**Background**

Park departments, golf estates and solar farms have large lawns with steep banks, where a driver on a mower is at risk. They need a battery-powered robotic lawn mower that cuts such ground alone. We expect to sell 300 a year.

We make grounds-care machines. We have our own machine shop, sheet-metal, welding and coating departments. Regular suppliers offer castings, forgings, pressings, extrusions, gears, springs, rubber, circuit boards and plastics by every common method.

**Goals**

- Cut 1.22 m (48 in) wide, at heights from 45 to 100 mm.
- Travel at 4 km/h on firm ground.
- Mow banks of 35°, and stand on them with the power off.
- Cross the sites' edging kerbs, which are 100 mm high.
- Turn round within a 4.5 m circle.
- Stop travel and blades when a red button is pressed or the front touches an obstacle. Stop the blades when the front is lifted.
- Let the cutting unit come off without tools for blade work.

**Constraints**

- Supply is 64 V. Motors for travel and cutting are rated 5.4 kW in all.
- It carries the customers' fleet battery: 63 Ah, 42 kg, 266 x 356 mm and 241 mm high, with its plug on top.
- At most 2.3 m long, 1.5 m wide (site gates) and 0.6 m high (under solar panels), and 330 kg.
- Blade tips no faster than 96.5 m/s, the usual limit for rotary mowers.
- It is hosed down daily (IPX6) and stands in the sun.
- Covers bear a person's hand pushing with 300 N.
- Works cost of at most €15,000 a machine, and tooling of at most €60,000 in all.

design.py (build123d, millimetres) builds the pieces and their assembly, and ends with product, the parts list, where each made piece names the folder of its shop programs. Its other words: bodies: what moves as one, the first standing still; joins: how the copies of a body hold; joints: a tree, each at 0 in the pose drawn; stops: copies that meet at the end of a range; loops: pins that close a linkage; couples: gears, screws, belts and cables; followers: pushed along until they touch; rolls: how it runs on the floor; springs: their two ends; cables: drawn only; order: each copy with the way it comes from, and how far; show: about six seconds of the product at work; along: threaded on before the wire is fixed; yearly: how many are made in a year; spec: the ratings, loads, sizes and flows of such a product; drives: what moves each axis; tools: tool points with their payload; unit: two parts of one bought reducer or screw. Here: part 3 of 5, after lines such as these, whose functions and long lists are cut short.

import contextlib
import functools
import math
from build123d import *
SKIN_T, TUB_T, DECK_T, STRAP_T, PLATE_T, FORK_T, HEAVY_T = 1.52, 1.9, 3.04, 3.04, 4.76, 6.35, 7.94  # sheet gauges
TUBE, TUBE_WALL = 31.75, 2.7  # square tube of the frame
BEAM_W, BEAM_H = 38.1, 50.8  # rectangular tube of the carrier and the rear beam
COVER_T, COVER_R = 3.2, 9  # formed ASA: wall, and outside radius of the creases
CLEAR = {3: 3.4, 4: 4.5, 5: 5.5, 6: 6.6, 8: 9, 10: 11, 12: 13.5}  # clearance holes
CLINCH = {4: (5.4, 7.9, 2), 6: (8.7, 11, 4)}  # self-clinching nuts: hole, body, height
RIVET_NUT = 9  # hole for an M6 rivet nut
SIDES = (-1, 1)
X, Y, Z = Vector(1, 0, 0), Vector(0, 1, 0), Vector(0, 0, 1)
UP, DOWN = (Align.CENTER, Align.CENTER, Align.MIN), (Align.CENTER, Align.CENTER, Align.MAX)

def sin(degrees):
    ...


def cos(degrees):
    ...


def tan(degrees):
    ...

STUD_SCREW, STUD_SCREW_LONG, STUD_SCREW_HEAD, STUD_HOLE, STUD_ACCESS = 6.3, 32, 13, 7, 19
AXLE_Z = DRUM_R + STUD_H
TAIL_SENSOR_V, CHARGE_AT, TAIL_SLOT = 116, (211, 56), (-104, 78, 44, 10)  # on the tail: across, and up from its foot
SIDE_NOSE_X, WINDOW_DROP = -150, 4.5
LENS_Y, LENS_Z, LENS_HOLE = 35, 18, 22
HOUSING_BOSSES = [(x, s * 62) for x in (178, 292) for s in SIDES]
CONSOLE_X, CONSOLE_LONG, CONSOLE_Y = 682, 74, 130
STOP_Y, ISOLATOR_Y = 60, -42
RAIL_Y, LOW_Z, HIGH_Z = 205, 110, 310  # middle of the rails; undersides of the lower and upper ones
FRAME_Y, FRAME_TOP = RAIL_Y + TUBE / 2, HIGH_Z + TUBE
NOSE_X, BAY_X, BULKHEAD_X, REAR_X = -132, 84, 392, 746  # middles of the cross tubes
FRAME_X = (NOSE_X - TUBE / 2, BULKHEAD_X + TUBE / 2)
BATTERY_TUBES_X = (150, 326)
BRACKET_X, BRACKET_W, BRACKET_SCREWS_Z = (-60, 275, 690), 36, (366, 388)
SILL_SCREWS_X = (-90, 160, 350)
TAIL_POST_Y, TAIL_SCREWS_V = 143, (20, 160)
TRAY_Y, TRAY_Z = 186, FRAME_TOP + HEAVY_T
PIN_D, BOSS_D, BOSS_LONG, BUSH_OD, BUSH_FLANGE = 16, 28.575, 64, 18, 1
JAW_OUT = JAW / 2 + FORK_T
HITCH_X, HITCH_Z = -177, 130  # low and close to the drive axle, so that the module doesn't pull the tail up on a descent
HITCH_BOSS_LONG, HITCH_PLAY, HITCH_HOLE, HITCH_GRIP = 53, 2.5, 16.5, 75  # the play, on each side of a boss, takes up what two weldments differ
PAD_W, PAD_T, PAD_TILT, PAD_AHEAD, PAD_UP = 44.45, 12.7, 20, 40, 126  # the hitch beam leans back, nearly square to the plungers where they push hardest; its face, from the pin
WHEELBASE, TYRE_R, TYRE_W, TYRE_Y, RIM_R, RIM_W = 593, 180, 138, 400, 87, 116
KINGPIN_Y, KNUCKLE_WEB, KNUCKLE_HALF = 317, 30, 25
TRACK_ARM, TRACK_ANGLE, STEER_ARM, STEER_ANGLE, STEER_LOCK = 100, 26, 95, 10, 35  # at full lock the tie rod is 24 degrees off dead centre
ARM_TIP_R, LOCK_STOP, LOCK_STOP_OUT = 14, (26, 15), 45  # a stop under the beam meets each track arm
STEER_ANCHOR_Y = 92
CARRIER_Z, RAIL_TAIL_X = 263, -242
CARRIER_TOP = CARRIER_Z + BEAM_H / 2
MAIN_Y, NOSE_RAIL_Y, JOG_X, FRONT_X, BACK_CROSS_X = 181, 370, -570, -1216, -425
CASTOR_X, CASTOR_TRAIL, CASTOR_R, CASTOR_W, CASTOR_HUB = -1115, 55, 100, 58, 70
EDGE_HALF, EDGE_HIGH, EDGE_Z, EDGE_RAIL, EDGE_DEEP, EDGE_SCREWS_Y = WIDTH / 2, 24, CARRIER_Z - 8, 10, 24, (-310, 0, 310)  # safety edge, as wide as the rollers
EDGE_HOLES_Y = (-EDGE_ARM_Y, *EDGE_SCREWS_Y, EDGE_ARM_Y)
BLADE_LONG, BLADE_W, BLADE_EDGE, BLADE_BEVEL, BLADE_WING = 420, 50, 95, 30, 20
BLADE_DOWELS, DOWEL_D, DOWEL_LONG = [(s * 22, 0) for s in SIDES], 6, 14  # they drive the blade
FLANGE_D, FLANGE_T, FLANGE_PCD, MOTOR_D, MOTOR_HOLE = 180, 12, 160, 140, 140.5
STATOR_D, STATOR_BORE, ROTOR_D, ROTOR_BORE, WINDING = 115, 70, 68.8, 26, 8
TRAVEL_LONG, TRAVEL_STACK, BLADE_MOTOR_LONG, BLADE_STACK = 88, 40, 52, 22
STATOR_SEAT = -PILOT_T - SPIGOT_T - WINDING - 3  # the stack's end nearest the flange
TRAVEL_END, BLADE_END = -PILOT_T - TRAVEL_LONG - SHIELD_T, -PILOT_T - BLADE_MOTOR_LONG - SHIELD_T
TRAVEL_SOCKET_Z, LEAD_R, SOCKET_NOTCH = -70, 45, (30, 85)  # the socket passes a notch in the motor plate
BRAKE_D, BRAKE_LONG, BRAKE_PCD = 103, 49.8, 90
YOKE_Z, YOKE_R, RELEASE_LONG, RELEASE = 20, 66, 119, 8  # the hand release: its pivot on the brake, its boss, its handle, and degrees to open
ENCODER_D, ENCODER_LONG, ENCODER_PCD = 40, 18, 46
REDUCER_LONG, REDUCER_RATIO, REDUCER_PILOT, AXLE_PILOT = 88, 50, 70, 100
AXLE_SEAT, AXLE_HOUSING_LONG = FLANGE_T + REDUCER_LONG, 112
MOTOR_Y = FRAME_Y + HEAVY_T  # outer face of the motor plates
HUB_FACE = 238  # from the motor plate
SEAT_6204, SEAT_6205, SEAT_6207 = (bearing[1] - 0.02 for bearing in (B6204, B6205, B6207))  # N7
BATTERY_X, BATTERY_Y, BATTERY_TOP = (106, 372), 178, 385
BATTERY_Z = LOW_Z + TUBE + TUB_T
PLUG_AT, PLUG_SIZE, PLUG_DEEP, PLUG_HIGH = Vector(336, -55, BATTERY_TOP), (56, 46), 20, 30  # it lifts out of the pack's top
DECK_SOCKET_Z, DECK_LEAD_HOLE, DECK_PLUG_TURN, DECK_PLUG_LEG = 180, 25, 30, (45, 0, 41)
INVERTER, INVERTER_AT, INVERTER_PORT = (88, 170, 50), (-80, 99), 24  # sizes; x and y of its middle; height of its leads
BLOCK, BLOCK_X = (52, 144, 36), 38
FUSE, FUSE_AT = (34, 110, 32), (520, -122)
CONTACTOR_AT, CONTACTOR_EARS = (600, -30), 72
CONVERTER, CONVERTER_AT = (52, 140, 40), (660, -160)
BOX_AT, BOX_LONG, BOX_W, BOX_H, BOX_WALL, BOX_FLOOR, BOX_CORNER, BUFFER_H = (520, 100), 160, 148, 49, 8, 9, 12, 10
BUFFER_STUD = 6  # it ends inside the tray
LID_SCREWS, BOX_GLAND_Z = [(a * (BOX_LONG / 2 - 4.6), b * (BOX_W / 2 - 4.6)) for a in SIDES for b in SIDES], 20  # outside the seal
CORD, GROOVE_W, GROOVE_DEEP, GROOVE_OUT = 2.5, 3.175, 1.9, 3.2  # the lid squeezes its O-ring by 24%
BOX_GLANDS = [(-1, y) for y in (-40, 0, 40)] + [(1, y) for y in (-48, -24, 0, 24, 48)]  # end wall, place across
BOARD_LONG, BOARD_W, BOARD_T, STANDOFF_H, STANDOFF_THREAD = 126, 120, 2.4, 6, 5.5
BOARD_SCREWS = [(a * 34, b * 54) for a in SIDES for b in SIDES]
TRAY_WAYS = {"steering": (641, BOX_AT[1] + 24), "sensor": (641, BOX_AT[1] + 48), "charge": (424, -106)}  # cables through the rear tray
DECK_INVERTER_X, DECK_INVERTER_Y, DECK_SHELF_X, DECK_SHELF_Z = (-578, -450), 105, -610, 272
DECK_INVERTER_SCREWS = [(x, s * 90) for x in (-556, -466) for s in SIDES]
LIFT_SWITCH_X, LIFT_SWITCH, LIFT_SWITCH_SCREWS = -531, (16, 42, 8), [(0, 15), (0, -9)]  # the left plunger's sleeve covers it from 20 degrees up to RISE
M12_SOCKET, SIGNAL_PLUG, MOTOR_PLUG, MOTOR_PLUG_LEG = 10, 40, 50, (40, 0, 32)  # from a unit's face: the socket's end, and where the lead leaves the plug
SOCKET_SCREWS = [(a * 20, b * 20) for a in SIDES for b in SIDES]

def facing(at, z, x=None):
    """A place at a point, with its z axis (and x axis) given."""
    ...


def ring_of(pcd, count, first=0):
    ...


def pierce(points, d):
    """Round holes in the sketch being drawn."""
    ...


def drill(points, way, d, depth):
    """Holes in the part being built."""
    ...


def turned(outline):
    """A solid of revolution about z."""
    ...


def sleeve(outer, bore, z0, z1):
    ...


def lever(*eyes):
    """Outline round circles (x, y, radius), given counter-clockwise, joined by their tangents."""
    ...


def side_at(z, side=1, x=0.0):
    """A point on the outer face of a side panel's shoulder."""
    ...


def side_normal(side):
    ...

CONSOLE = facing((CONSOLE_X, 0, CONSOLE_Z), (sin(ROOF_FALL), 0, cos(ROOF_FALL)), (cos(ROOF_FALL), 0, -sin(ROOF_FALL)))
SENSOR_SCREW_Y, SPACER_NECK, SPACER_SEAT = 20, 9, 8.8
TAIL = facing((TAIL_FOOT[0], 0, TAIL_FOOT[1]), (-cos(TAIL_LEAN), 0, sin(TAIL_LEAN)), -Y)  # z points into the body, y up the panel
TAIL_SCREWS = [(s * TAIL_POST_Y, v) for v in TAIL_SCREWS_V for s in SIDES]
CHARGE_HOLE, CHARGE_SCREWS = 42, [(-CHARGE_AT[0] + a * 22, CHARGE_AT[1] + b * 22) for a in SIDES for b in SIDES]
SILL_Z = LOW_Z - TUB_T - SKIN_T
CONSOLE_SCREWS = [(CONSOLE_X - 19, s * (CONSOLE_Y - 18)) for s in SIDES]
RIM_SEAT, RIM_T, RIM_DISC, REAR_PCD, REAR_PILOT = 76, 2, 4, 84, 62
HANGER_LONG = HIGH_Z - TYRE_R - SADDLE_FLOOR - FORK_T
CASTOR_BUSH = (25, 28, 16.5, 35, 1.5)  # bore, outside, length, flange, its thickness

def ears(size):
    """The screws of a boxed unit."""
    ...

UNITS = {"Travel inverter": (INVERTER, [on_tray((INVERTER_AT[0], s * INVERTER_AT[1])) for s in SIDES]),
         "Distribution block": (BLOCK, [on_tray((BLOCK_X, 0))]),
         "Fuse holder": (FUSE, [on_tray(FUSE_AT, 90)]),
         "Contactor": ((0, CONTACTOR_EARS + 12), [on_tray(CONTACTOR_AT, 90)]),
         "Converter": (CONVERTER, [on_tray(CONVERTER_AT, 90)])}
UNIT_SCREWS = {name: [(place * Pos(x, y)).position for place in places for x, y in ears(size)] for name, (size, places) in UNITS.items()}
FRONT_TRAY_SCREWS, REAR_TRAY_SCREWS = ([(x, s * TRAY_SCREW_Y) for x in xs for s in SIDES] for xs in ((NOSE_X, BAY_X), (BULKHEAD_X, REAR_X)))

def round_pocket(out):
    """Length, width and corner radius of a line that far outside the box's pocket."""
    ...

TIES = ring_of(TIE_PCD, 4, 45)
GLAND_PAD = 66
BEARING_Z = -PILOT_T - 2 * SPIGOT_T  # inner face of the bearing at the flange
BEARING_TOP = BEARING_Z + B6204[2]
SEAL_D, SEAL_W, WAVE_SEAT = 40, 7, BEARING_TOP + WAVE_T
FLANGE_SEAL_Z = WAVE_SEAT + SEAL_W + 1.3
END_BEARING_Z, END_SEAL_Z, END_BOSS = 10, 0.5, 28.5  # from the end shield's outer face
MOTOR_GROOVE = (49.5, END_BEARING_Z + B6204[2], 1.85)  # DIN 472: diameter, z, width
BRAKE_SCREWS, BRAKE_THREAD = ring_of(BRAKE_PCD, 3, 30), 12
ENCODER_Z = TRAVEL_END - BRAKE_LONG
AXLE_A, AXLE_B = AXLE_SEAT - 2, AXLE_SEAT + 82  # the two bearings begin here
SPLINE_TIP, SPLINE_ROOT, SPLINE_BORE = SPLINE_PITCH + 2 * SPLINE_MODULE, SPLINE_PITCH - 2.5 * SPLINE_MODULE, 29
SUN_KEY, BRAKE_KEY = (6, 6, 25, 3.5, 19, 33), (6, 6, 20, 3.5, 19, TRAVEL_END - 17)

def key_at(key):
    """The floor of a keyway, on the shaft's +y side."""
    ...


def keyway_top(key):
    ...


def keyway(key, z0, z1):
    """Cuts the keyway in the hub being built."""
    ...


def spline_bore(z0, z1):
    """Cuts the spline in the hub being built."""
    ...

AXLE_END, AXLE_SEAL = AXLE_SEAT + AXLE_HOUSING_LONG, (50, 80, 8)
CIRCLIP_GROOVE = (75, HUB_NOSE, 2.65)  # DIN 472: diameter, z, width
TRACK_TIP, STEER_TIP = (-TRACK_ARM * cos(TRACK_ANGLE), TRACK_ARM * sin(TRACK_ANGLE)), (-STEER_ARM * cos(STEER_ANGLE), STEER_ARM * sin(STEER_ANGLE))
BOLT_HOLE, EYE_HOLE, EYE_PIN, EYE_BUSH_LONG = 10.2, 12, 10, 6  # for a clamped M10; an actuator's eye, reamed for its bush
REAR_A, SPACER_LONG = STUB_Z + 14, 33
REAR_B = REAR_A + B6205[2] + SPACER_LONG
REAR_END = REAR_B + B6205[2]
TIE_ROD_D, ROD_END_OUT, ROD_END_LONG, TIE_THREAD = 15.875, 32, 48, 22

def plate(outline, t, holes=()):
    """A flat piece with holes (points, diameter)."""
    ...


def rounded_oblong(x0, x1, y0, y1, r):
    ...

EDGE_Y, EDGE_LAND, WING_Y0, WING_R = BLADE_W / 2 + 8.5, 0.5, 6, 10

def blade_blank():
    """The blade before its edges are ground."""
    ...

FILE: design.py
def make_blade():  # turns clockwise from above
    with BuildPart() as blade:
        add(blade_blank())
        for turn in (0, 180):
            with BuildSketch(Plane.YZ.rotated((0, 0, turn))):
                Polygon((-EDGE_Y, EDGE_LAND), (-EDGE_Y + (PLATE_T - EDGE_LAND) / tan(BLADE_BEVEL), PLATE_T), (-EDGE_Y, PLATE_T), align=None)
            extrude(amount=BLADE_LONG / 2, mode=Mode.SUBTRACT)
    return blade.part


# ================================================================ bought units
def stator(stack):
    with BuildPart() as body:
        add(sleeve(STATOR_D, STATOR_BORE, STATOR_SEAT - stack, STATOR_SEAT))
        for z in (STATOR_SEAT, STATOR_SEAT - stack - WINDING):  # end windings
            add(turned([(STATOR_BORE + 3, z), (STATOR_D - 6, z), (STATOR_D - 6, z + WINDING), (STATOR_BORE + 3, z + WINDING)]))
        with Locations((0, 0, STATOR_SEAT)):
            with PolarLocations(STATOR_BORE / 2, 12):
                Box(2.4, 2, stack, align=DOWN, mode=Mode.SUBTRACT)  # slot mouths
    return body.part


def make_travel_stator():
    return stator(TRAVEL_STACK)


def make_blade_stator():
    return stator(BLADE_STACK)


def make_travel_rotor():
    return sleeve(ROTOR_D, ROTOR_BORE, STATOR_SEAT - TRAVEL_STACK, STATOR_SEAT)


def make_blade_rotor():
    return sleeve(ROTOR_D, ROTOR_BORE, STATOR_SEAT - BLADE_STACK, STATOR_SEAT)


ROD_D, ROD_FORK, EYE_W, EYE_SLOT, MOTOR_OFF, COMPUTER_POST = 22, 35, 24.7, FORK_T + 0.3, 44, 18
SOCKETS = {"Brake": facing((0, -BRAKE_D / 2, BRAKE_LONG - 9), -Y), "Encoder": facing((0, -ENCODER_D / 2, ENCODER_LONG / 2), -Y),
           "Steering actuator": facing((0, MOTOR_OFF, 26), -Z), "Lift actuator": facing((0, MOTOR_OFF, 136), Z),
           "Tail sensor": facing((0, 0, -30), -Z), "Front sensor": facing((0, 0, -30), -Z),
           "Computer": facing((310, 30, -COMPUTER_POST - 14), X), "Battery": facing((PLUG_AT.X, 60, BATTERY_TOP - BATTERY_Z), Z)}  # M12, keyed


def add_socket(name):
    """Adds its socket to the unit being built."""
    add(Solid.make_cylinder(6, M12_SOCKET + 2, Plane(SOCKETS[name] * Pos(0, 0, -2))))


def make_brake():
    """Enclosed; z = 0 on the end shield, and the encoder sits on its back."""
    with BuildPart() as brake:
        add(turned([(31, 0), (BRAKE_D, 0), (BRAKE_D, BRAKE_LONG, 1), (10, BRAKE_LONG), (10, BRAKE_LONG - 4), (31, BRAKE_LONG - 4), (31, 14), (81, 14), (81, 7), (31, 7)]))
        drill([(x, -y, 0) for x, y in BRAKE_SCREWS], Z, 5.3, BRAKE_LONG)
        drill([(x, y, BRAKE_LONG) for x, y in ring_of(ENCODER_PCD, 2)], -Z, 3, 6)
        for s in SIDES:
            drill([(s * BRAKE_D / 2, 0, YOKE_Z)], -s * X, 8.1, 5)
        add_socket("Brake")
    return brake.part


def make_brake_yoke():
    """Tilted, it draws the armature off the disc, and latches there."""
    with BuildPart() as yoke:
        add(sleeve(BRAKE_D + 15, BRAKE_D + 5, YOKE_Z - 6, YOKE_Z + 6))
        split(bisect_by=Plane.XZ.offset(-7), keep=Keep.TOP)
        add([Solid.make_cylinder(4, 9, Plane(origin=(s * (BRAKE_D / 2 - 4.5), 0, YOKE_Z), z_dir=s * X)) for s in SIDES])
        add(Solid.make_cylinder(6, 10, Plane(origin=(0, -YOKE_R, YOKE_Z), z_dir=Y)))
        drill([(0, -YOKE_R, YOKE_Z)], Y, 8, 10)
    return yoke.part


def make_brake_handle():
    with BuildPart() as handle:
        add(turned([(0, -9), (8, -9, 0.5), (8, RELEASE_LONG), (0, RELEASE_LONG)]))
        with Locations((0, 0, RELEASE_LONG)):
            Sphere(12.5)
    return handle.part


def make_brake_disc():
    with BuildPart() as disc:
        add(turned([(19, 7), (79, 7), (79, 14), (30, 14), (30, 27), (19, 27)]))
        with Locations((0, 0, 7)):
            Box(BRAKE_KEY[0], keyway_top(BRAKE_KEY), 20, align=(Align.CENTER, Align.MAX, Align.MIN), mode=Mode.SUBTRACT)
    return disc.part


def make_encoder():
    with BuildPart() as case:
        add(turned([(15, 0), (ENCODER_D, 0), (ENCODER_D, ENCODER_LONG, 1), (0, ENCODER_LONG), (0, 16), (33, 16), (33, 3), (15, 3)]))
        with BuildSketch():
            SlotCenterToCenter(ENCODER_PCD, 9)
            pierce([(0, 0)], 30)
            pierce(ring_of(ENCODER_PCD, 2), CLEAR[3])
        extrude(amount=3)
        add_socket("Encoder")
    return case.part


def make_encoder_disc():
    return turned([(8, 4), (14, 4), (14, 11), (31, 11), (31, 13), (8, 13)])


def make_reducer():
    z0, z1 = FLANGE_T, AXLE_SEAT
    with BuildPart() as case:
        add(turned([(REDUCER_PILOT, z0), (FLANGE_D, z0, 1), (FLANGE_D, z0 + 12), (146, z0 + 12), (146, z1 - 12), (FLANGE_D, z1 - 12), (FLANGE_D, z1, 1), (AXLE_PILOT, z1),
                    (AXLE_PILOT, z1 - 4.3), (52, z1 - 4.3), (52, z1 - 12), (130, z1 - 12), (130, z0 + 12), (36, z0 + 12), (36, z0 + 4.3), (REDUCER_PILOT, z0 + 4.3)]))
        with Locations(*[(x, y, z0) for x, y in ring_of(FLANGE_PCD, 6)]):
            Cylinder(9, REDUCER_LONG, align=UP)
            Cylinder(CLEAR[8] / 2, REDUCER_LONG, align=UP, mode=Mode.SUBTRACT)
    return case.part


def make_reducer_sun():
    with BuildPart() as sun:
        add(sleeve(35.6, 19, 18, 50))
        keyway(SUN_KEY, 18, 50)
    return sun.part


def make_reducer_carrier():
    with BuildPart() as carrier:
        add(turned([(37, 24.2), (128, 24.2), (128, 52), (110, 52), (110, 56), (128, 56), (128, AXLE_SEAT - 12.2), (51.6, AXLE_SEAT - 12.2), (51.6, AXLE_SEAT - 5.5), (SPLINE_BORE, AXLE_SEAT - 5.5), (SPLINE_BORE, 56), (0, 56), (0, 52), (37, 52)]))
        spline_bore(56, AXLE_SEAT)
    return carrier.part


def clevis(long):
    with BuildPart() as fork:
        with BuildSketch(Plane.XZ):
            Circle(13)
            Rectangle(26, long, align=(Align.CENTER, Align.MIN))
            pierce([(0, 0)], EYE_PIN + 0.05)
        extrude(amount=EYE_W / 2, both=True)
        Box(40, EYE_SLOT, 2 * long - 8, mode=Mode.SUBTRACT)
    return fork.part


def actuator_case(name, shut):
    """The rear pin lies on y, the rod points to +z; shut: pin to pin, drawn in."""
    with BuildPart() as case:
        with BuildSketch(Plane.XY.offset(26)):
            with Locations((0, MOTOR_OFF / 2)):
                SlotCenterToCenter(MOTOR_OFF, 48, rotation=90)
        extrude(amount=38)
        with Locations((0, MOTOR_OFF, 64)):
            Cylinder(21, 72, align=UP)  # motor
        add(sleeve(36, ROD_D + 0.3, 64, shut - ROD_FORK - 1))
        add(clevis(26))
        add_socket(name)
    return case.part


def actuator_rod(shut):
    """The front pin lies on y at the origin."""
    with BuildPart() as rod:
        add(turned([(0, 66 - shut), (ROD_D, 66 - shut), (ROD_D, -ROD_FORK), (0, -ROD_FORK)]))
        add(clevis(ROD_FORK), rotation=(0, 180, 0))
    return rod.part


STEER_SHUT, LIFT_SHUT = 315, 175


def make_steering_actuator():
    return actuator_case("Steering actuator", STEER_SHUT)


def make_steering_rod():
    return actuator_rod(STEER_SHUT)


def make_lift_actuator():
    return actuator_case("Lift actuator", LIFT_SHUT)


def make_lift_rod():
    return actuator_rod(LIFT_SHUT)


def make_rod_end():
    """The ball's bore lies on z, the shank points to +x."""
    with BuildPart() as eye:
        Cylinder(14, 10.5)
        add(Solid.make_cylinder(5, ROD_END_LONG - 11, Plane(origin=(11, 0, 0), z_dir=X)))
        Sphere(9.55, mode=Mode.SUBTRACT)
    return eye.part


def make_rod_end_ball():
    with BuildPart() as ball:
        Sphere(9.52)
        Box(20, 20, 14, mode=Mode.INTERSECT)
        Cylinder(5, 14, mode=Mode.SUBTRACT)
    return ball.part


def make_castor_wheel():
    half = CASTOR_W / 2
    with BuildPart() as wheel:
        side = [(20.2, half + 3), (44, half + 3), (48, 8), (140, 8), (146, half), (2 * CASTOR_R, half)]
        add(turned([*side, *[(d, -z) for d, z in side[::-1]]]))
        fillet(wheel.edges().filter_by(GeomType.CIRCLE).group_by(SortBy.RADIUS)[-1], 18)
    return wheel.part


def make_castor_sleeve():
    half = CASTOR_HUB / 2
    return turned([(12.2, -half), (26, -half), (26, 2.8 - half), (20, 2.8 - half), (20, half - 2.8), (26, half - 2.8), (26, half), (12.2, half)])


def make_battery():
    (x0, x1), high = BATTERY_X, BATTERY_TOP - BATTERY_Z
    with BuildPart() as pack:
        with Locations(((x0 + x1) / 2, 0, 0)):
            Box(x1 - x0, 2 * BATTERY_Y, high, align=UP)
        fillet(pack.edges(), 4)
        for s in SIDES:  # handles
            with BuildSketch(Plane.XZ.offset(s * 125)):
                with Locations(((x0 + x1) / 2, high)):
                    RectangleRounded(130, 56, 12)
                    RectangleRounded(112, 40, 5, mode=Mode.SUBTRACT)
            extrude(amount=8, both=True)
        with Locations((PLUG_AT.X, PLUG_AT.Y, high)):
            Box(*PLUG_SIZE, PLUG_DEEP, align=DOWN, mode=Mode.SUBTRACT)  # power and charge socket
        add_socket("Battery")
    return pack.part


def make_battery_plug():
    with BuildPart() as plug:
        with BuildSketch(Plane.XY.offset(-PLUG_DEEP)):
            RectangleRounded(*PLUG_SIZE, 3)
        extrude(amount=PLUG_DEEP + PLUG_HIGH)
    return plug.part


def make_signal_plug():
    """z = 0 on the unit's face."""
    return turned([(12, 2), (15, 2, 0.5), (15, 13, 0.5), (13, 13), (13, 30), (8, SIGNAL_PLUG), (0, SIGNAL_PLUG), (0, M12_SOCKET), (12, M12_SOCKET)])


def make_motor_socket():
    with BuildPart() as body:
        add(hexagon(24, 4))
        add(turned([(10, -8), (16, -8, 0.5), (16, 0), (23, 0), (23, 18, 0.5), (0, 18), (0, 0), (10, 0)]))
    return body.part


PLUG_RING = [(0, 18), (23, 18), (23, 6), (28, 6, 1), (28, 22, 1), (25, 22)]


def make_motor_plug():
    return turned([*PLUG_RING, (25, 40), (15, MOTOR_PLUG), (0, MOTOR_PLUG)])


def angled_plug(outline, leg, d):
    """Its lead leaves at leg, along x."""
    with BuildPart() as plug:
        add(turned(outline))
        add(Solid.make_cylinder(d / 2, leg[0], Plane(origin=leg, z_dir=-X)))
    return plug.part


def make_angled_motor_plug():
    return angled_plug([*PLUG_RING, (25, 44, 3), (0, 44)], MOTOR_PLUG_LEG, 17)


def boxed_unit(size, fins=0):
    """A sealed case on z = 0, with an ear at each end of y."""
    long, wide, high = size
    with BuildPart() as case:
        with BuildSketch():
            RectangleRounded(long, wide, 4)
            pierce(ears(size), CLEAR[5])
        extrude(amount=4)
        with BuildSketch():
            RectangleRounded(long, wide - 26, 4)
        extrude(amount=high)
        if fins:
            with Locations((0, 0, high)):
                with GridLocations(0, (wide - 34) / fins, 1, fins):
                    Box(long, (wide - 34) / fins - 3, 10, align=DOWN, mode=Mode.SUBTRACT)
    return case.part


def make_travel_inverter():
    return boxed_unit(INVERTER, 13)


def make_distribution_block():
    return boxed_unit(BLOCK)


def make_fuse_holder():
    return boxed_unit(FUSE)


def make_converter():
    return boxed_unit(CONVERTER, 10)


def make_contactor():
    with BuildPart() as case:
        with BuildSketch():
            SlotCenterToCenter(CONTACTOR_EARS, 16, rotation=90)
            pierce(ring_of(CONTACTOR_EARS, 2, 90), CLEAR[5])
        extrude(amount=4)
        add(turned([(0, 0), (56, 0), (56, 60, 2), (0, 60)]))
    return case.part


def make_deck_inverter():
    """Hangs under z = 0; its leads leave from a shelf at the front."""
    (x0, x1), shelf = DECK_INVERTER_X, DECK_SHELF_Z - CARRIER_TOP
    with BuildPart() as case:
        with BuildSketch(Plane.XZ):
            Polygon((x1, 0), (x0, 0), (x0, shelf), (DECK_SHELF_X, shelf), (DECK_SHELF_X, -37), (x0, -37), (x0, -46), (x1, -46), align=None)
        extrude(amount=DECK_INVERTER_Y, both=True)
        with Locations(((x0 + x1) / 2, 0, -46)):
            with GridLocations(0, 14, 1, 17):
                Box(x1 - x0, 10, 8, align=UP, mode=Mode.SUBTRACT)  # fins
        drill(DECK_INVERTER_SCREWS, -Z, 5, 10)
        drill(LIFT_SWITCH_TAPS, Y, 4, 7)
    return case.part


LIFT_SWITCH_TAPS = [(LIFT_SWITCH_X + u, -DECK_INVERTER_Y, CARRIER_Z - CARRIER_TOP + v) for u, v in LIFT_SWITCH_SCREWS]


def make_lift_switch():
    with BuildPart() as switch:
        Box(*LIFT_SWITCH, align=UP)
        drill(LIFT_SWITCH_SCREWS, Z, CLEAR[4], LIFT_SWITCH[2])
    return switch.part


def make_edge_rail():
    """z = 0 on the front cross; x runs across the machine."""
    with BuildPart() as rail:
        with BuildSketch(Plane.YZ):
            Rectangle(EDGE_HIGH, EDGE_RAIL, align=(Align.CENTER, Align.MIN))
            for wide, high in ((EDGE_HIGH - 4, EDGE_RAIL - 4), (EDGE_HIGH - 10, EDGE_RAIL)):
                with Locations((0, 2)):
                    Rectangle(wide, high, align=(Align.CENTER, Align.MIN), mode=Mode.SUBTRACT)
        extrude(amount=EDGE_HALF, both=True)
        drill([(y, 0, 0) for y in EDGE_HOLES_Y], Z, CLEAR[6], 2)
    return rail.part


def make_safety_edge():
    """A hollow rubber profile with two contact strips; its foot is drawn into the rail."""
    half, neck, foot = EDGE_HIGH / 2, EDGE_HIGH / 2 - 5, EDGE_HIGH / 2 - 2
    side = [(foot, EDGE_RAIL - 4), (foot, EDGE_RAIL - 2), (neck, EDGE_RAIL - 2), (neck, EDGE_RAIL), (half, EDGE_RAIL), (half, EDGE_DEEP)]
    with BuildPart() as edge:
        with BuildSketch(Plane.YZ) as section:
            Polygon(*side, *[(-y, z) for y, z in side[::-1]], align=None)
            fillet(section.vertices().group_by(Axis.Y)[-1], 9)
        extrude(amount=EDGE_HALF, both=True)
    return edge.part


def roof_unit(body):
    with BuildPart() as case:
        add(body)
        drill([(0, s * SENSOR_SCREW_Y, 0) for s in SIDES], Z, 4, 9)
    return case.part


def make_camera():
    with BuildPart() as camera:
        Box(24, 100, 30, align=UP)
        fillet(camera.edges().filter_by(Axis.X), 4)
        add([Solid.make_cylinder(9, 8, Plane(origin=(-12, s * LENS_Y, LENS_Z), z_dir=-X)) for s in SIDES])  # lenses
    return roof_unit(camera.part)


def make_antenna():
    return roof_unit(turned([(0, 0), (64, 0), (64, 22, 8), (0, 22)]))


def make_radio():
    with BuildPart() as radio:
        Box(36, 60, 14, align=UP)
        fillet(radio.edges().filter_by(Axis.Z), 3)
    return roof_unit(radio.part)


def make_computer():
    """Hangs under z = 0 on four posts."""
    middle = sum(x for x, _ in HOUSING_BOSSES) / 4
    with BuildPart() as case:
        with Locations((middle, 0, -COMPUTER_POST)):
            Box(150, 140, 3, align=DOWN)
            Box(150, 104, 34, align=DOWN)
        with Locations((middle, 0, -COMPUTER_POST - 34)):
            with GridLocations(0, 11, 1, 9):
                Box(150, 8, 7, align=UP, mode=Mode.SUBTRACT)  # fins
        with Locations(*HOUSING_BOSSES):
            Cylinder(7, COMPUTER_POST, align=DOWN)
            Cylinder(3, COMPUTER_POST + 3, align=DOWN, mode=Mode.SUBTRACT)
        add_socket("Computer")
    return case.part


def make_stop_body():
    return turned([(0, -14), (22, -14), (22, 0), (29.5, 0), (29.5, 13, 1), (20.3, 13), (20.3, 5), (0, 5)])


def make_stop_head():
    with BuildPart() as head:
        add(turned([(0, 10), (20, 10), (20, 19), (28, 19), (30, 30), (58, 41), (58, 50), (0, 53)]))
        fillet(head.edges().filter_by(GeomType.CIRCLE).group_by(SortBy.RADIUS)[-1], 3)
    return head.part


def make_stop_nut():
    return sleeve(29, 22, -STRAP_T - 6, -STRAP_T)


def make_stop_contacts():
    with BuildPart() as blocks:
        with Locations((0, 0, -14)):
            Box(30, 30, 6, align=DOWN)
            with GridLocations(0, 10, 1, 2):
                Box(38, 9.7, 33, align=DOWN)
    return blocks.part


def make_isolator():
    with BuildPart() as body:
        with Locations((0, 0, -STRAP_T)):
            Box(50, 50, 46, align=DOWN)
        fillet(body.edges().filter_by(Axis.Z), 5)
        add(sleeve(22, 12.2, -STRAP_T, 10))
    return body.part


def make_isolator_bezel():
    return turned([(22, 0), (58, 0), (58, 10, 3), (22, 10)])


def make_isolator_knob():
    with BuildPart() as knob:
        add(turned([(0, -2), (12, -2), (12, 10.2), (40, 10.2), (38, 15), (0, 15)]))
        with BuildSketch(Plane.XY.offset(11)):
            SlotOverall(52, 14, rotation=35)
        extrude(amount=15)
    return knob.part

def make_charge_socket():
    """Its flange lies behind the tail panel, from z = 0; the mouth points to -z."""
    with BuildPart() as socket:
        add(plate(rounded_oblong(-28, 28, -28, 28, 5), 6, [([(u + CHARGE_AT[0], v - CHARGE_AT[1]) for u, v in CHARGE_SCREWS], 4)]))
        add(turned([(34, -12), (41, -12), (41, 40, 3), (0, 40), (0, 8), (34, 8)]))
    return socket.part


def make_charge_cap():
    return turned([(41, -SKIN_T - 0.5), (52, -SKIN_T - 0.5), (52, -16, 3), (0, -16), (0, -12), (41, -12)])


def make_range_sensor():
    with BuildPart() as sensor:
        add(turned([(0, -30), (18, -30), (18, 0), (23, 0), (21, 3), (0, 3)]))
        add_socket("Tail sensor")
    return sensor.part


def make_sensor_nut():
    return hexagon(24, 4, 18)


def make_deck_socket():
    with BuildPart() as socket:
        add(plate(rounded_oblong(-26, 26, -26, 26, 4), 3, [(SOCKET_SCREWS, CLEAR[4])]))
        add(turned([(0, -22), (36, -22, 2), (36, 20), (0, 20)]))
    return socket.part


def make_deck_plug():
    return angled_plug([(36, 7), (44, 7, 1), (44, 26, 1), (38, 26), (38, 55, 2), (0, 55), (0, 20), (36, 20)], DECK_PLUG_LEG, 24)


def make_hub_cap():
    """Its bead snaps into a rear hub's groove; z = 0 at the hub's end."""
    bead = [(REAR_PILOT, -5), (REAR_PILOT - 0.8, -5), (REAR_PILOT - 0.8, -6), (REAR_PILOT, -7.5)]
    return turned([(REAR_PILOT, -10, 0.6), (REAR_PILOT + 4, -10), (REAR_PILOT + 4, 3), (48, 33, 2), (0, 33), (0, 31), (44, 31), (REAR_PILOT - 4, 4), (REAR_PILOT - 4, 0), (REAR_PILOT, 0), *bead])


def make_tube_plug():
    with BuildPart() as plug:
        with BuildSketch():
            RectangleRounded(BEAM_W, BEAM_H, 3.2)
        extrude(amount=4)
        with BuildSketch():
            RectangleRounded(BEAM_W - 2 * TUBE_WALL, BEAM_H - 2 * TUBE_WALL, 1)
            RectangleRounded(BEAM_W - 10, BEAM_H - 10, 1, mode=Mode.SUBTRACT)
        extrude(amount=-12)
    return plug.part


# ================================================================ standard parts
def hexagon(flats, high, bore=0):
    with BuildPart() as body:
        with BuildSketch():
            RegularPolygon(flats / 2, 6, major_radius=False)
            if bore:
                pierce([(0, 0)], bore)
        extrude(amount=high)
    return body.part


def screw(head, d, long, key=0):
    """The head stands on z = 0, the shank points down."""
    with BuildPart() as body:
        add(head)
        add(turned([(0, -long), (d, -long, 0.5), (d, 0), (0, 0)]))
        if key:
            high = head.bounding_box().max.Z
            add(hexagon(key, high).moved(Pos(0, 0, 0.45 * high)), mode=Mode.SUBTRACT)
    return body.part


def make_cap_screw(d, long):
    head, key = {3: (5.5, 2.5), 5: (8.5, 4), 8: (13, 6)}[d]
    return screw(turned([(0, 0), (head, 0), (head, d, d / 10), (0, d)]), d, long, key)


def make_button_screw(d, long):
    head, key = {4: (7.6, 2.5), 5: (9.5, 3), 6: (10.5, 4)}[d]
    return screw(turned([(0, 0), (head, 0), (head, 0.08 * d), (0.88 * head, 0.26 * d), (0.48 * head, 0.55 * d), (0, 0.55 * d)]), d, long, key)


def make_hex_bolt(d, long):
    return screw(hexagon(*{8: (13, 5.3), 10: (16, 6.4), 12: (18, 7.5)}[d]), d, long)


def make_pan_screw(d, long):
    head = round(1.9 * d, 1)
    return screw(turned([(0, 0), (head, 0), (head, 0.48 * d), (0.65 * head, 0.83 * d), (0, 0.83 * d)]), d, long, 0.7 * d)


def make_stud_screw():
    with BuildPart() as head:
        add(hexagon(10, 5.8))
        Cylinder(STUD_SCREW_HEAD / 2, 1.2, align=UP)
    return screw(head.part, STUD_SCREW, STUD_SCREW_LONG)


def make_wing_screw(long):
    with BuildPart() as head:
        Cone(6.5, 5.5, 8, align=UP)
        with BuildSketch(Plane.XZ):
            for s in SIDES:
                add(lever((s * 3, 4.5, 2.5), (s * 11, 11.5, 5.5)))
        extrude(amount=1.6, both=True)
    return screw(head.part, 6, long)


def make_lock_nut(d):
    flats, high, tall = {6: (10, 5.2, 7), 8: (13, 6.8, 9.2), 10: (16, 8.4, 11.4), 12: (18, 10.8, 14.4), 20: (30, 18, 24)}[d]
    with BuildPart() as nut:
        add(hexagon(flats, high, d))
        add(turned([(d, high), (0.94 * flats, high), (0.8 * flats, tall), (d, tall)]))
    return nut.part


def make_thin_nut(d):
    return hexagon({10: 16, 12: 18}[d], d / 2, d)


def make_washer(bore, outer, t):
    return sleeve(outer, bore, 0, t)


SHOULDER_HEAD = {10: (16, 7, 5), 16: (24, 10, 8)}  # diameter, height, key


def make_shoulder_screw(d, long, m, thread):
    """The shoulder stands on z = 0."""
    head, high, key = SHOULDER_HEAD[d]
    with BuildPart() as body:
        add(turned([(0, -thread), (m, -thread, 1), (m, 0), (d - 0.04, 0, 0.3), (d - 0.04, long), (head, long), (head, long + high, 1), (0, long + high)]))
        add(hexagon(key, high).moved(Pos(0, 0, long + 0.35 * high)), mode=Mode.SUBTRACT)
    return body.part


def make_hitch_pin():
    """Two balls lock it behind the saddle until the button in its knob is pressed."""
    with BuildPart() as pin:
        add(turned([(0, -HITCH_GRIP - 14), (PIN_D - 0.06, -HITCH_GRIP - 14, 2), (PIN_D - 0.06, 0), (22, 0), (22, 3), (18, 3), (18, 14), (30, 18), (30, 23, 1.5), (12, 23), (12, 28, 0.6), (0, 28)]))
        with Locations(*[(s * 5.9, 0, -HITCH_GRIP - 1.9) for s in SIDES]):
            Sphere(3)
    return pin.part


def make_grommet(hole, t):
    """For a plate from z = 0 to t."""
    return turned([(hole - 5, -2), (hole + 2.4, -2, 1), (hole + 2.4, 0), (hole, 0), (hole, t), (hole + 4, t), (hole + 4, t + 2, 1), (hole - 5, t + 2)])


def make_bush(bore, long, flange_d):
    return turned([(bore, 1 - long), (bore + 2, 1 - long, 0.3), (bore + 2, 0), (flange_d, 0), (flange_d, 1), (bore, 1, 0.4)])


def race(bearing):
    return bearing[0] + 0.32 * (bearing[1] - bearing[0])


def make_inner_ring(bearing):
    """With its row of balls."""
    (bore, _, wide), d = bearing[:3], race(bearing)
    return turned([(bore, 0, 0.6), (d, 0), (d, 0.3 * wide), (d + 5, 0.3 * wide), (d + 5, 0.7 * wide), (d, 0.7 * wide), (d, wide), (bore, wide, 0.6)])


def make_outer_ring(bearing):
    bore, outer, wide = race(bearing) + 0.1, bearing[1], bearing[2]
    return turned([(bore, 0.3), (outer - 6, 0.3), (outer - 6, 0), (outer, 0, 0.6), (outer, wide, 0.6), (outer - 6, wide), (outer - 6, wide - 0.3), (bore, wide - 0.3),
                   (bore, 0.7 * wide + 0.05), (bore + 5, 0.7 * wide + 0.05), (bore + 5, 0.3 * wide - 0.05), (bore, 0.3 * wide - 0.05)])


def make_seal(d, outer, wide):
    """Dust lip and main lip; the air side lies on z = 0."""
    return turned([(d, 0.3), (d + 3, 0), (outer, 0, 0.4), (outer, wide, 0.4), (outer - 3.5, wide), (outer - 3.5, 2), (d + 4.5, 2), (d + 4.5, wide - 0.5),
                   (d + 3, wide - 0.5), (d, 0.72 * wide), (d + 2.5, 1.6), (d, 0.8)])


def make_circlip(groove, t):
    d = groove[0]
    with BuildPart() as ring:
        with BuildSketch():
            Circle(d / 2)
            pierce([(0, -1)], 0.86 * d)
            Rectangle(8, d, align=(Align.CENTER, Align.MAX), mode=Mode.SUBTRACT)
        extrude(amount=t)
    return ring.part


def make_key(key):
    with BuildPart() as body:
        with BuildSketch():
            SlotOverall(key[2], key[0])
        extrude(amount=key[1])
    return body.part


def make_gland():
    flats, bore, high, thread = 15, 6.5, 22, 8
    with BuildPart() as gland:
        add(hexagon(flats, 3.5, bore))
        add(turned([(bore, -thread), (12, -thread), (12, 0), (0.8 * flats, 0), (0.8 * flats, 5.5), (1.1 * flats, 5.5), (1.1 * flats, 0.8 * high), (0.8 * flats, high), (bore, high)]))
    return gland.part


def make_buffer():
    return turned([(0, -BUFFER_STUD), (5, -BUFFER_STUD), (5, 0), (20, 0), (20, BUFFER_H), (5, BUFFER_H), (5, BUFFER_H - 5.5), (0, BUFFER_H - 5.5)])


def make_dowel():
    return turned([(0, 0), (DOWEL_D, 0, 0.4), (DOWEL_D, DOWEL_LONG, 0.4), (0, DOWEL_LONG)])


def make_clinch_nut(d):
    hole, body, high = CLINCH[d]
    return turned([(d, -0.9), (hole, -0.9), (hole, 0), (body, 0), (body, high), (d, high)])


def make_rivet_nut():
    return turned([(6.4, 0), (RIVET_NUT, 0), (RIVET_NUT, -14.5, 0.5), (6, -14.5), (6, -5.5), (6.4, -5.5)])


def make_spacer(long):
    """Its neck passes the hood and takes the screw's force."""
    return turned([(6.4, 0), (18, 0), (18, long), (SPACER_NECK, long), (SPACER_NECK, long + COVER_T), (6.4, long + COVER_T)])


def make_castor_bush():
    bore, outer, long, flange_d, t = CASTOR_BUSH
    return turned([(bore, t - long), (outer, t - long, 0.3), (outer, 0), (flange_d, 0), (flange_d, t), (bore, t, 0.4)])


def make_lid_seal():
    with BuildPart() as ring:
        with BuildSketch(mode=Mode.PRIVATE) as way:
            RectangleRounded(*round_pocket(GROOVE_OUT))
        with BuildSketch(Plane.XZ):
            with Locations((round_pocket(GROOVE_OUT)[0] / 2, 0)):
                Circle(CORD / 2)
        sweep(path=way.sketch.wire())
    return ring.part


def make_gland_washer():
    return make_washer(12, 16, 1)


def make_standoff():
    with BuildPart() as standoff:
        add(hexagon(5, STANDOFF_H))
        Cylinder(1.5, 4.5, align=DOWN)
        drill([Z * STANDOFF_H], -Z, 3, 4.5)
    return standoff.part


# ================================================================ assembly: places, bodies, joins and order
# Screws in tapped holes, rivet nuts and clinch nuts get medium thread locker; wing screws don't.
AT, BODIES, JOINS, ORDER = {}, {"frame": []}, [], []
OPEN = [ORDER]  # the list that steps go into
HANDS = dict(zip(SIDES, ("left", "right")))


def copies(name, body, places):
    known = AT.setdefault(name, [])
    names = [f"{name}-{len(known) + k + 1}" for k in range(len(places))]
    known += places
    BODIES.setdefault(body, []).extend(names)
    return names


def listed(vector):
    return [round(v, 4) + 0.0 for v in Vector(vector)]


def fit(name, body, places, way=1, travel=60, **words):
    """Puts copies in and gives their names. way: where they come from, or 1 or -1 for along their own z."""
    places = places if isinstance(places, list) else [places]
    names, steps = copies(name, body, places), {}
    for copy, place in zip(names, places):
        steps.setdefault(tuple(listed(Plane(place).z_dir * way if isinstance(way, int) else way)), []).append(copy)
    OPEN[-1] += [{"put": put, "from": list(start), "travel": travel, **words} for start, put in steps.items()]
    return names


def also(name, body, place):
    """Another part of the bought unit that was put in last."""
    names = copies(name, body, [place])
    OPEN[-1][-1]["put"] += names
    return names


@contextlib.contextmanager
def group(name, way, travel, **words):
    """What is built aside, and then put in as one."""
    OPEN.append([])
    yield
    ORDER.append({"group": name, "steps": OPEN.pop()})
    OPEN[-1].append({"put": ["@" + name], "from": listed(way), "travel": travel, **words})


def join(kind, these, those):
    """Each of these to each of those."""
    JOINS.extend([a, b, kind] for a in these for b in those)


def flipped(place, z=0):
    return place * Pos(0, 0, z) * Rot(180, 0, 0)


def spots(place, points, z=0):
    return [place * Pos(x, y, z) for x, y in points]


def bearing(number, inner_body, outer_body, place, way, travel=200):
    return fit(f"Bearing {number} inner ring", inner_body, place, way, travel), also(f"Bearing {number} outer ring", outer_body, place)


def bushed(body, boss, place, ends=SIDES, long=BOSS_LONG):
    """Presses a flanged bush into each end of a boss."""
    for end in ends:
        join("press", fit("Pivot bush", body, place * facing(Z * (end * long / 2), Z * end, X), travel=40), boss)


def rivet_nuts(body, tube, places):
    join("press", fit("Rivet nut", body, places, travel=20), tube)


def clinch_nuts(d, sheet, places, **words):
    join("press", fit(f"Clinch nut M{d}", "frame", places, travel=8, **words), sheet)


def lock_nut(d, body, place, z=0):
    """On the far side of what a bolt at that place passes."""
    return fit(f"Lock nut M{d}", body, flipped(place, z), travel=30)


def pivot_bolt(body, place):
    """A shoulder screw through both cheeks of a saddle or knuckle; place: the pivot's middle."""
    foot = place * Pos(0, 0, JAW_OUT - 80)
    fit("Shoulder screw 16x80", body, foot, travel=110)
    fit("Washer M12", body, flipped(foot), travel=30)
    lock_nut(12, body, foot, -2.5)


def eye_bush(body, eye, place):
    """Into the plate that an actuator's fork straddles; place: the fork's frame."""
    join("press", fit("Eye bush", body, place * facing(Y * (-EYE_BUSH_LONG / 2), Y, X), travel=20), eye)


def clevis_bolt(body, place):
    """A shoulder screw through an actuator's fork; place: the fork's frame."""
    foot = place * facing(Y * (EYE_W / 2 - 25), Y, X)
    fit("Shoulder screw 10x25", body, foot, travel=50)
    fit("Washer M8", body, flipped(foot), travel=20)
    lock_nut(8, body, foot, -1.6)


PLUGS = {}


def plug_in(name, body, place, travel=20):
    """Screws a lead's plug onto a unit's socket; place: the unit's."""
    PLUGS.setdefault(name, []).append(place * SOCKETS[name] * Pos(0, 0, SIGNAL_PLUG))
    fit("Signal plug", body, place * SOCKETS[name], travel=travel)


# ---------------------------------------------------------------- the frame: MIG-welded in a jig
def across(x, z, y=0):
    return Pos(x, y, z) * Rot(0, 0, 90)


LOW, HIGH = LOW_Z + TUBE / 2, HIGH_Z + TUBE / 2
REAR_AXLE = Pos(WHEELBASE, 0, TYRE_R)
low_rails = fit("Lower rail", "frame", [Pos(0, s * RAIL_Y, LOW) for s in SIDES])
low_cross = fit("Cross tube", "frame", [across(x, LOW) for x in (NOSE_X, *BATTERY_TUBES_X, BULKHEAD_X)])
join("weld", low_cross, low_rails)
join("weld", fit("Battery tray", "frame", Pos(0, 0, LOW_Z + TUBE)), low_cross[1:3])
posts = [fit("Post", "frame", [facing((x, s * RAIL_Y, LOW_Z + TUBE), -s * Y, Z) for x in (NOSE_X, BULKHEAD_X)], Z) for s in SIDES]
high_rails = fit("Upper rail", "frame", [Pos(0, s * RAIL_Y, HIGH) for s in SIDES])
high_cross = fit("Cross tube", "frame", [across(x, HIGH) for x in (NOSE_X, BAY_X, BULKHEAD_X, WHEELBASE, REAR_X)])
join("weld", high_cross, high_rails)
hangers = fit("Axle hanger", "frame", [facing((WHEELBASE, s * 30, HIGH_Z - HANGER_LONG), X, Z) for s in SIDES], -Z, 120)
join("weld", hangers, [high_cross[3], *fit("Axle saddle", "frame", REAR_AXLE * facing((0, 0, 0), -Z, Y), -Z, 120)])
tail_posts = fit("Tail post", "frame", [TAIL * facing((s * TAIL_POST_Y, 0, SKIN_T + TUBE / 2), -X, Y) for s in SIDES], -Z, 220)
join("weld", tail_posts, high_cross[4:])
brackets = {}
PAD_WAY = Vector(-cos(PAD_TILT), 0, sin(PAD_TILT))
hitch_beam = fit("Hitch beam", "frame", facing(Vector(HITCH_X, 0, HITCH_Z) + PAD_WAY * PAD_AHEAD + Y.cross(PAD_WAY) * PAD_UP, PAD_WAY, Y), -X)
for s, low, high, pair in zip(SIDES, low_rails, high_rails, posts):
    join("weld", pair, [low, high])
    join("weld", fit("Motor plate", "frame", facing((0, s * (FRAME_Y + HEAVY_T / 2) + HEAVY_T / 2, AXLE_Z), -Y, X), s * Y), [low, high, *hitch_beam])
    join("weld", fit("Bay wall", "frame", facing((0, s * (FRAME_Y + SKIN_T / 2) + SKIN_T / 2, 0), -Y, X), s * Y), [low, high])
    brackets[s] = fit("Panel bracket", "frame", [Pos(x, 0, 0) * Rot(0, 0, 90 - 90 * s) for x in BRACKET_X], Z, 100)
    join("weld", brackets[s], [high])
tub = fit("Tub", "frame", Pos(), -Z, 300)
join("weld", tub, low_rails)
hitch_saddles = fit("Hitch saddle", "frame", [Pos(HITCH_X, s * MAIN_Y, HITCH_Z) for s in SIDES], -X)
for saddle, low in zip(hitch_saddles, low_rails):
    join("weld", [saddle], [low_cross[0], low])
clinch_nuts(4, tub, [facing((FRAME_X[0], y, DECK_SOCKET_Z + z), X) for y, z in SOCKET_SCREWS], path=[[60, 0, 0], [0, 0, 200]])  # with a hand press
for s, low, post in zip(SIDES, low_rails, tail_posts):
    rivet_nuts("frame", [low], [flipped(Pos(x, s * RAIL_Y, LOW_Z)) for x in SILL_SCREWS_X])
    rivet_nuts("frame", [post], [flipped(TAIL * Pos(s * TAIL_POST_Y, v, SKIN_T)) for v in TAIL_SCREWS_V])
    for bracket, x, hole in zip(brackets[s], BRACKET_X, (1, 1, 0)):
        clinch_nuts(6, [bracket], facing(side_at(BRACKET_SCREWS_Z[hole], s, x) - side_normal(s) * (SKIN_T + STRAP_T), -side_normal(s)))
for cross, x in zip(high_cross, (NOSE_X, BAY_X, BULKHEAD_X, WHEELBASE, REAR_X)):
    across_it = [y for u, y in (*FRONT_TRAY_SCREWS, *REAR_TRAY_SCREWS, (BAY_X, 0), (BULKHEAD_X, 0)) if u == x]
    rivet_nuts("frame", [cross], [Pos(x, y, FRAME_TOP) for y in across_it])


# ---------------------------------------------------------------- motors
def motor(kind, label, rotor, case, at, end, turn=0):
    """Housing and stator, then the end shield with its shaft, rotor and bearings; gives the stator's and the rotor's copies, and the shaft."""
    housing = fit(f"{kind} housing", case, at)
    stator = fit(f"{kind} stator", case, at, 1, 120)
    join("glue", stator, housing)
    shield_at = at * Pos(0, 0, end)
    with group(f"{label} end shield", -Plane(at).z_dir, 250):  # both shields' spigots are bedded in flange sealant
        shield = fit("End shield", case, shield_at)
        inner, outer = bearing(6204, rotor, case, shield_at * Pos(0, 0, END_BEARING_Z), 1, 60)
        join("press", outer, shield)
        join("snap", fit("Motor circlip", case, shield_at * Pos(0, 0, MOTOR_GROOVE[1])), shield)
        with group(f"{label} shaft", Plane(at).z_dir, 200):  # a sleeve through the seal's bore backs the inner ring
            shaft = fit(f"{kind} shaft", rotor, at * Rot(0, 0, turn))
            magnets = fit(f"{kind} rotor", rotor, at, -1, 200)
            join("glue", magnets, shaft)
            join("press", bearing(6204, rotor, case, at * Pos(0, 0, BEARING_Z), 1)[0] + inner, shaft)
        join("press", fit("Blade seal" if kind == "Blade" else "Motor seal", case, shield_at * Pos(0, 0, END_SEAL_Z), -1, 90), shield)
    return stator + magnets, shaft


def key(name, body, at, size):
    return fit(name, body, at * key_at(size), travel=30)


TRAVEL_AT = {s: facing((0, s * MOTOR_Y, AXLE_Z), s * Y, -s * X) for s in SIDES}
TRAVEL_SOCKET = facing((0, GLAND_PAD, TRAVEL_SOCKET_Z), Y, X)


def travel_drive(s):
    side, at = HANDS[s], TRAVEL_AT[s]
    rotor, roller, out, brake, encoder = f"{side} rotor", f"{side} roller", s * Y, flipped(at, TRAVEL_END), flipped(at, ENCODER_Z)
    with group(f"{side} motor", out, 320):
        motors, shaft = motor("Travel", f"{side} motor", rotor, "frame", at, TRAVEL_END)
        fit("Motor socket", "frame", at * TRAVEL_SOCKET)
        with group(f"{side} flange shield", out, 100):
            shield = fit("Flange shield", "frame", at)
            join("press", fit("Motor seal", "frame", at * Pos(0, 0, FLANGE_SEAL_Z - SEAL_W), -1), shield)
            fit("Wave washer", "frame", at * Pos(0, 0, BEARING_TOP), -1)
        fit("Screw M5x120", "frame", spots(brake, TIES), travel=200)
        key("Key 6x6x20", rotor, at, BRAKE_KEY)
        release = fit("Brake", "frame", brake, travel=120) + also("Brake yoke", f"{side} brake release", brake)
        also("Brake disc", rotor, brake)
        fit("Screw M5x60", "frame", spots(brake, [(x, -y) for x, y in BRAKE_SCREWS], BRAKE_LONG), travel=80)
        fit("Encoder", "frame", encoder)
        join("glue", also("Encoder disc", rotor, encoder), shaft)  # retaining compound
        fit("Screw M3x6", "frame", spots(encoder, ring_of(ENCODER_PCD, 2), 3), travel=30)
        key("Key 6x6x25", rotor, at, SUN_KEY)
    fit("Reducer", "frame", at, travel=120)
    gears = also("Reducer sun", rotor, at) + also("Reducer carrier", roller, at)
    with group(f"{side} axle unit", out, 120):
        housing = fit("Axle housing", "frame", at)
        inner, outer = bearing(6207, roller, "frame", at * Pos(0, 0, AXLE_B), 1, 60)
        join("press", outer, housing)
        join("snap", fit("Circlip", "frame", at * Pos(0, 0, CIRCLIP_GROOVE[1])), housing)
        with group(f"{side} axle", -out, 220):  # a sleeve through the seal's bore backs the inner ring
            axle = fit("Axle", roller, at)
            join("press", bearing(6207, roller, "frame", at * Pos(0, 0, AXLE_A), -1, 80)[0] + inner, axle)
        join("press", fit("Axle seal", "frame", flipped(at, AXLE_END - 0.5), -1, 130), housing)
        fit("Drive hub", roller, at, travel=130)
        fit("Washer M20", roller, at * Pos(0, 0, HUB_FACE + 5))
        fit("Lock nut M20", roller, at * Pos(0, 0, HUB_FACE + 8))
    fit("Screw M8x120", "frame", spots(at, ring_of(FLANGE_PCD, 6), AXLE_SEAT + FLANGE_T), travel=300)
    plug_in("Brake", "frame", brake, 120), plug_in("Encoder", "frame", encoder, 120)
    return motors, gears, release


TRAVEL_DRIVES = {s: travel_drive(s) for s in SIDES}


# ---------------------------------------------------------------- rear axle
def rear_wheel(s):
    return facing((WHEELBASE, s * TYRE_Y, TYRE_R), s * Y, X)


KINGPINS = {s: REAR_AXLE * Pos(0, s * KINGPIN_Y, 0) for s in SIDES}
TRACK_BALLS = {s: KINGPINS[s] * Pos(TRACK_TIP[0], -s * TRACK_TIP[1], FORK_T - JAW_OUT + 7) for s in SIDES}
STEER_Z = JAW_OUT - FORK_T / 2
STEER_CASE = REAR_AXLE * facing((STEER_TIP[0], STEER_ANCHOR_Y, STEER_Z), -Y, X)
STEER_ROD = KINGPINS[-1] * facing((*STEER_TIP, STEER_Z), -Y, X)
BEAM_PIVOT, REAR_HUBS = REAR_AXLE * facing((0, 0, 0), X, Y), {}


def lock_stop(s):
    """Its face lies along the track arm's edge when that wheel is the inner one, at full lock."""
    edge = TRACK_ANGLE + STEER_LOCK - math.degrees(math.asin((KNUCKLE_HALF - ARM_TIP_R) / TRACK_ARM))
    along, off = Vector(-cos(edge), -s * sin(edge)), Vector(sin(edge), -s * cos(edge))
    return KINGPINS[s] * facing(off * KNUCKLE_HALF + along * LOCK_STOP_OUT - Z * (BEAM_H / 2), off, Z.cross(off))


with group("rear axle", -Z, 200):
    beam = fit("Rear beam", "rear beam", across(WHEELBASE, TYRE_R))
    bosses = [(fit("Pivot boss", "rear beam", place, travel=80), place) for place in (BEAM_PIVOT, *KINGPINS.values())]
    anchor = fit("Steering anchor", "rear beam", REAR_AXLE * Pos(0, STEER_ANCHOR_Y, 0), -X)
    lock_stops = fit("Steering stop", "rear beam", [lock_stop(s) for s in SIDES], -Z)
    join("weld", [boss for (boss,), _ in bosses] + anchor + lock_stops, beam)
    eye_bush("rear beam", anchor, STEER_CASE)
    for boss, place in bosses:
        bushed("rear beam", boss, place)
    for s, side in HANDS.items():
        with group(f"{side} knuckle", s * Y, 150):
            cheeks = fit(f"{side.title()} knuckle", f"{side} knuckle", KINGPINS[s])
            join("weld", fit("Stub axle", f"{side} knuckle", rear_wheel(s)), cheeks)
            if s < 0:
                eye_bush("left knuckle", cheeks, STEER_ROD)
        pivot_bolt(f"{side} knuckle", KINGPINS[s])
    with group("tie rod", -X, 150):
        fit("Tie rod", "tie rod", facing((TRACK_BALLS[1].position + TRACK_BALLS[-1].position) / 2, Y, X))
        for s, side in HANDS.items():
            eye = TRACK_BALLS[s] * Rot(0, 0, -90 * s)
            with group(f"{side} rod end", s * Y, 60):
                fit("Rod end", "tie rod", eye), also("Rod end ball", f"{side} knuckle", eye)
                fit("Thin nut M10", "tie rod", eye * facing(X * ROD_END_OUT, -X, Y), -1)
    for s, side in HANDS.items():
        fit("Bolt M10x35", f"{side} knuckle", TRACK_BALLS[s] * Pos(0, 0, 7), travel=40)
        lock_nut(10, f"{side} knuckle", TRACK_BALLS[s], -7 - FORK_T)
    STEER_BY = fit("Steering actuator", "steering case", STEER_CASE, -X, 100) + also("Steering rod", "steering rod", STEER_ROD)
    clevis_bolt("steering case", STEER_CASE), clevis_bolt("steering rod", STEER_ROD)
    plug_in("Steering actuator", "steering case", STEER_CASE)
    for s, side in HANDS.items():
        at, knuckle_body, wheel = rear_wheel(s), f"{side} knuckle", f"{side} rear wheel"
        with group(f"{side} rear hub", s * Y, 130):
            hub = REAR_HUBS[s] = fit("Rear hub", wheel, at)
            join("press", bearing(6205, knuckle_body, wheel, at * Pos(0, 0, REAR_A), -1, 60)[1], hub)
            fit("Hub spacer", knuckle_body, at * Pos(0, 0, REAR_B - SPACER_LONG), travel=80)
            join("press", bearing(6205, knuckle_body, wheel, at * Pos(0, 0, REAR_B), 1, 60)[1], hub)
        fit("Washer M20", knuckle_body, at * Pos(0, 0, REAR_END))
        fit("Lock nut M20", knuckle_body, at * Pos(0, 0, REAR_END + 3))
pivot_bolt("frame", BEAM_PIVOT)

# ---------------------------------------------------------------- electrics
DECK_SOCKET = facing((FRAME_X[0] - TUB_T, 0, DECK_SOCKET_Z), -X, Y)
DECK_PLUG = DECK_SOCKET * Rot(0, 0, -DECK_PLUG_TURN)
BOX = Pos(*BOX_AT, TRAY_Z + BUFFER_H)
STOP, ISOLATOR = (CONSOLE * Pos(CONSOLE_LONG / 2 + 3, y) for y in (STOP_Y, ISOLATOR_Y))
CHARGE = TAIL * Pos(-CHARGE_AT[0], CHARGE_AT[1], SKIN_T)

fit("Deck socket", "frame", DECK_SOCKET, travel=130)
fit("Screw M4x8", "frame", spots(DECK_SOCKET, SOCKET_SCREWS, 3), travel=30)
fit("Front tray", "frame", Pos(0, 0, FRAME_TOP), travel=100), fit("Rear tray", "frame", Pos(0, 0, FRAME_TOP), travel=100)
for s, side in HANDS.items():
    fit("Brake handle", f"{side} brake release", flipped(TRAVEL_AT[s], TRAVEL_END) * facing((0, -YOKE_R, YOKE_Z), -Y, X), travel=100)
    fit("Motor plug", "frame", TRAVEL_AT[s] * TRAVEL_SOCKET, travel=120)
fit("Tray grommet", "frame", spots(Pos(), TRAY_WAYS.values(), FRAME_TOP))
fit("Screw M6x20", "frame", spots(Pos(), FRONT_TRAY_SCREWS + REAR_TRAY_SCREWS, TRAY_Z))
for name, (_, places) in UNITS.items():
    fit(name, "frame", places, travel=100)
    fit("Screw M5x12", "frame", [Pos(p + Z * 4) for p in UNIT_SCREWS[name]], travel=100)
fit("Buffer", "frame", spots(BOX, LID_SCREWS, -BUFFER_H), travel=100)
with group("controller box", Z, 100):
    fit("Controller box", "frame", BOX)
    fit("Standoff", "frame", spots(BOX, BOARD_SCREWS, BOX_FLOOR))
    fit("Controller board", "frame", BOX * Pos(0, 0, BOX_FLOOR + STANDOFF_H))
    fit("Screw M3x6", "frame", spots(BOX, BOARD_SCREWS, BOX_FLOOR + STANDOFF_H + BOARD_T))
    for end, y in BOX_GLANDS:
        mouth = BOX * facing((end * BOX_LONG / 2, y, BOX_GLAND_Z), end * X, Z)
        fit("Gland washer", "frame", mouth, travel=30)
        fit("Gland M12", "frame", mouth * Pos(0, 0, 1), travel=30)
    fit("Lid seal", "frame", BOX * Pos(0, 0, BOX_H - GROOVE_DEEP + CORD / 2))
fit("Controller lid", "frame", BOX * Pos(0, 0, BOX_H))
fit("Screw M5x60", "frame", spots(BOX, LID_SCREWS, BOX_H + FORK_T), travel=100)
with group("console", Z, 120):
    fit("Console", "frame", Pos())
    fit("Stop button", "frame", STOP)
    also("Stop head", "stop head", STOP)
    fit("Stop nut", "frame", STOP, -1, 30)
    fit("Stop contacts", "frame", STOP, -1, 30)
    switch = fit("Isolator", "frame", ISOLATOR, -1, 30)
    fit("Isolator bezel", "frame", ISOLATOR)
    KNOB = fit("Isolator knob", "isolator knob", ISOLATOR)
fit("Screw M6x12", "frame", spots(Pos(), CONSOLE_SCREWS, TRAY_Z + STRAP_T), travel=150)
battery = fit("Battery", "frame", Pos(0, 0, BATTERY_Z), travel=350)
fit("Battery strap", "frame", Pos(0, 0, BATTERY_TOP), travel=130)
fit("Wing screw M6x60", "frame", [Pos(x, 0, BATTERY_TOP + PLATE_T) for x in (BAY_X, BULKHEAD_X)], travel=130)
join("press", fit("Battery plug", "frame", Pos(PLUG_AT), travel=120), battery)
plug_in("Battery", "frame", Pos(0, 0, BATTERY_Z))

# ---------------------------------------------------------------- panels and wheels
for s, side in HANDS.items():
    fit(f"{side.title()} panel", "frame", Pos(), s * Y, 400, path=[[0, s * 41, 0], [0, 0, WINDOW_DROP], [0, s * 400, 0]])
    fit("Screw M6x16", "frame", [flipped(Pos(x, s * RAIL_Y, SILL_Z)) for x in SILL_SCREWS_X])
    fit("Screw M6x12", "frame", facing(side_at(BRACKET_SCREWS_Z[0], s, BRACKET_X[2]), side_normal(s)))
with group("tail", X, 120):
    fit("Tail panel", "frame", TAIL)
    socket = fit("Charge socket", "frame", CHARGE)
    fit("Screw M4x8", "frame", [flipped(TAIL * Pos(u, v)) for u, v in CHARGE_SCREWS])
    join("snap", fit("Charge cap", "frame", CHARGE, -1), socket)
    fit("Tail sensor", "frame", flipped(TAIL * Pos(0, TAIL_SENSOR_V)))
    fit("Sensor nut", "frame", TAIL * Pos(0, TAIL_SENSOR_V, SKIN_T))
    plug_in("Tail sensor", "frame", flipped(TAIL * Pos(0, TAIL_SENSOR_V)))
fit("Screw M6x16", "frame", [flipped(TAIL * Pos(u, v)) for u, v in TAIL_SCREWS])

STUDS, TYRES = {}, {}
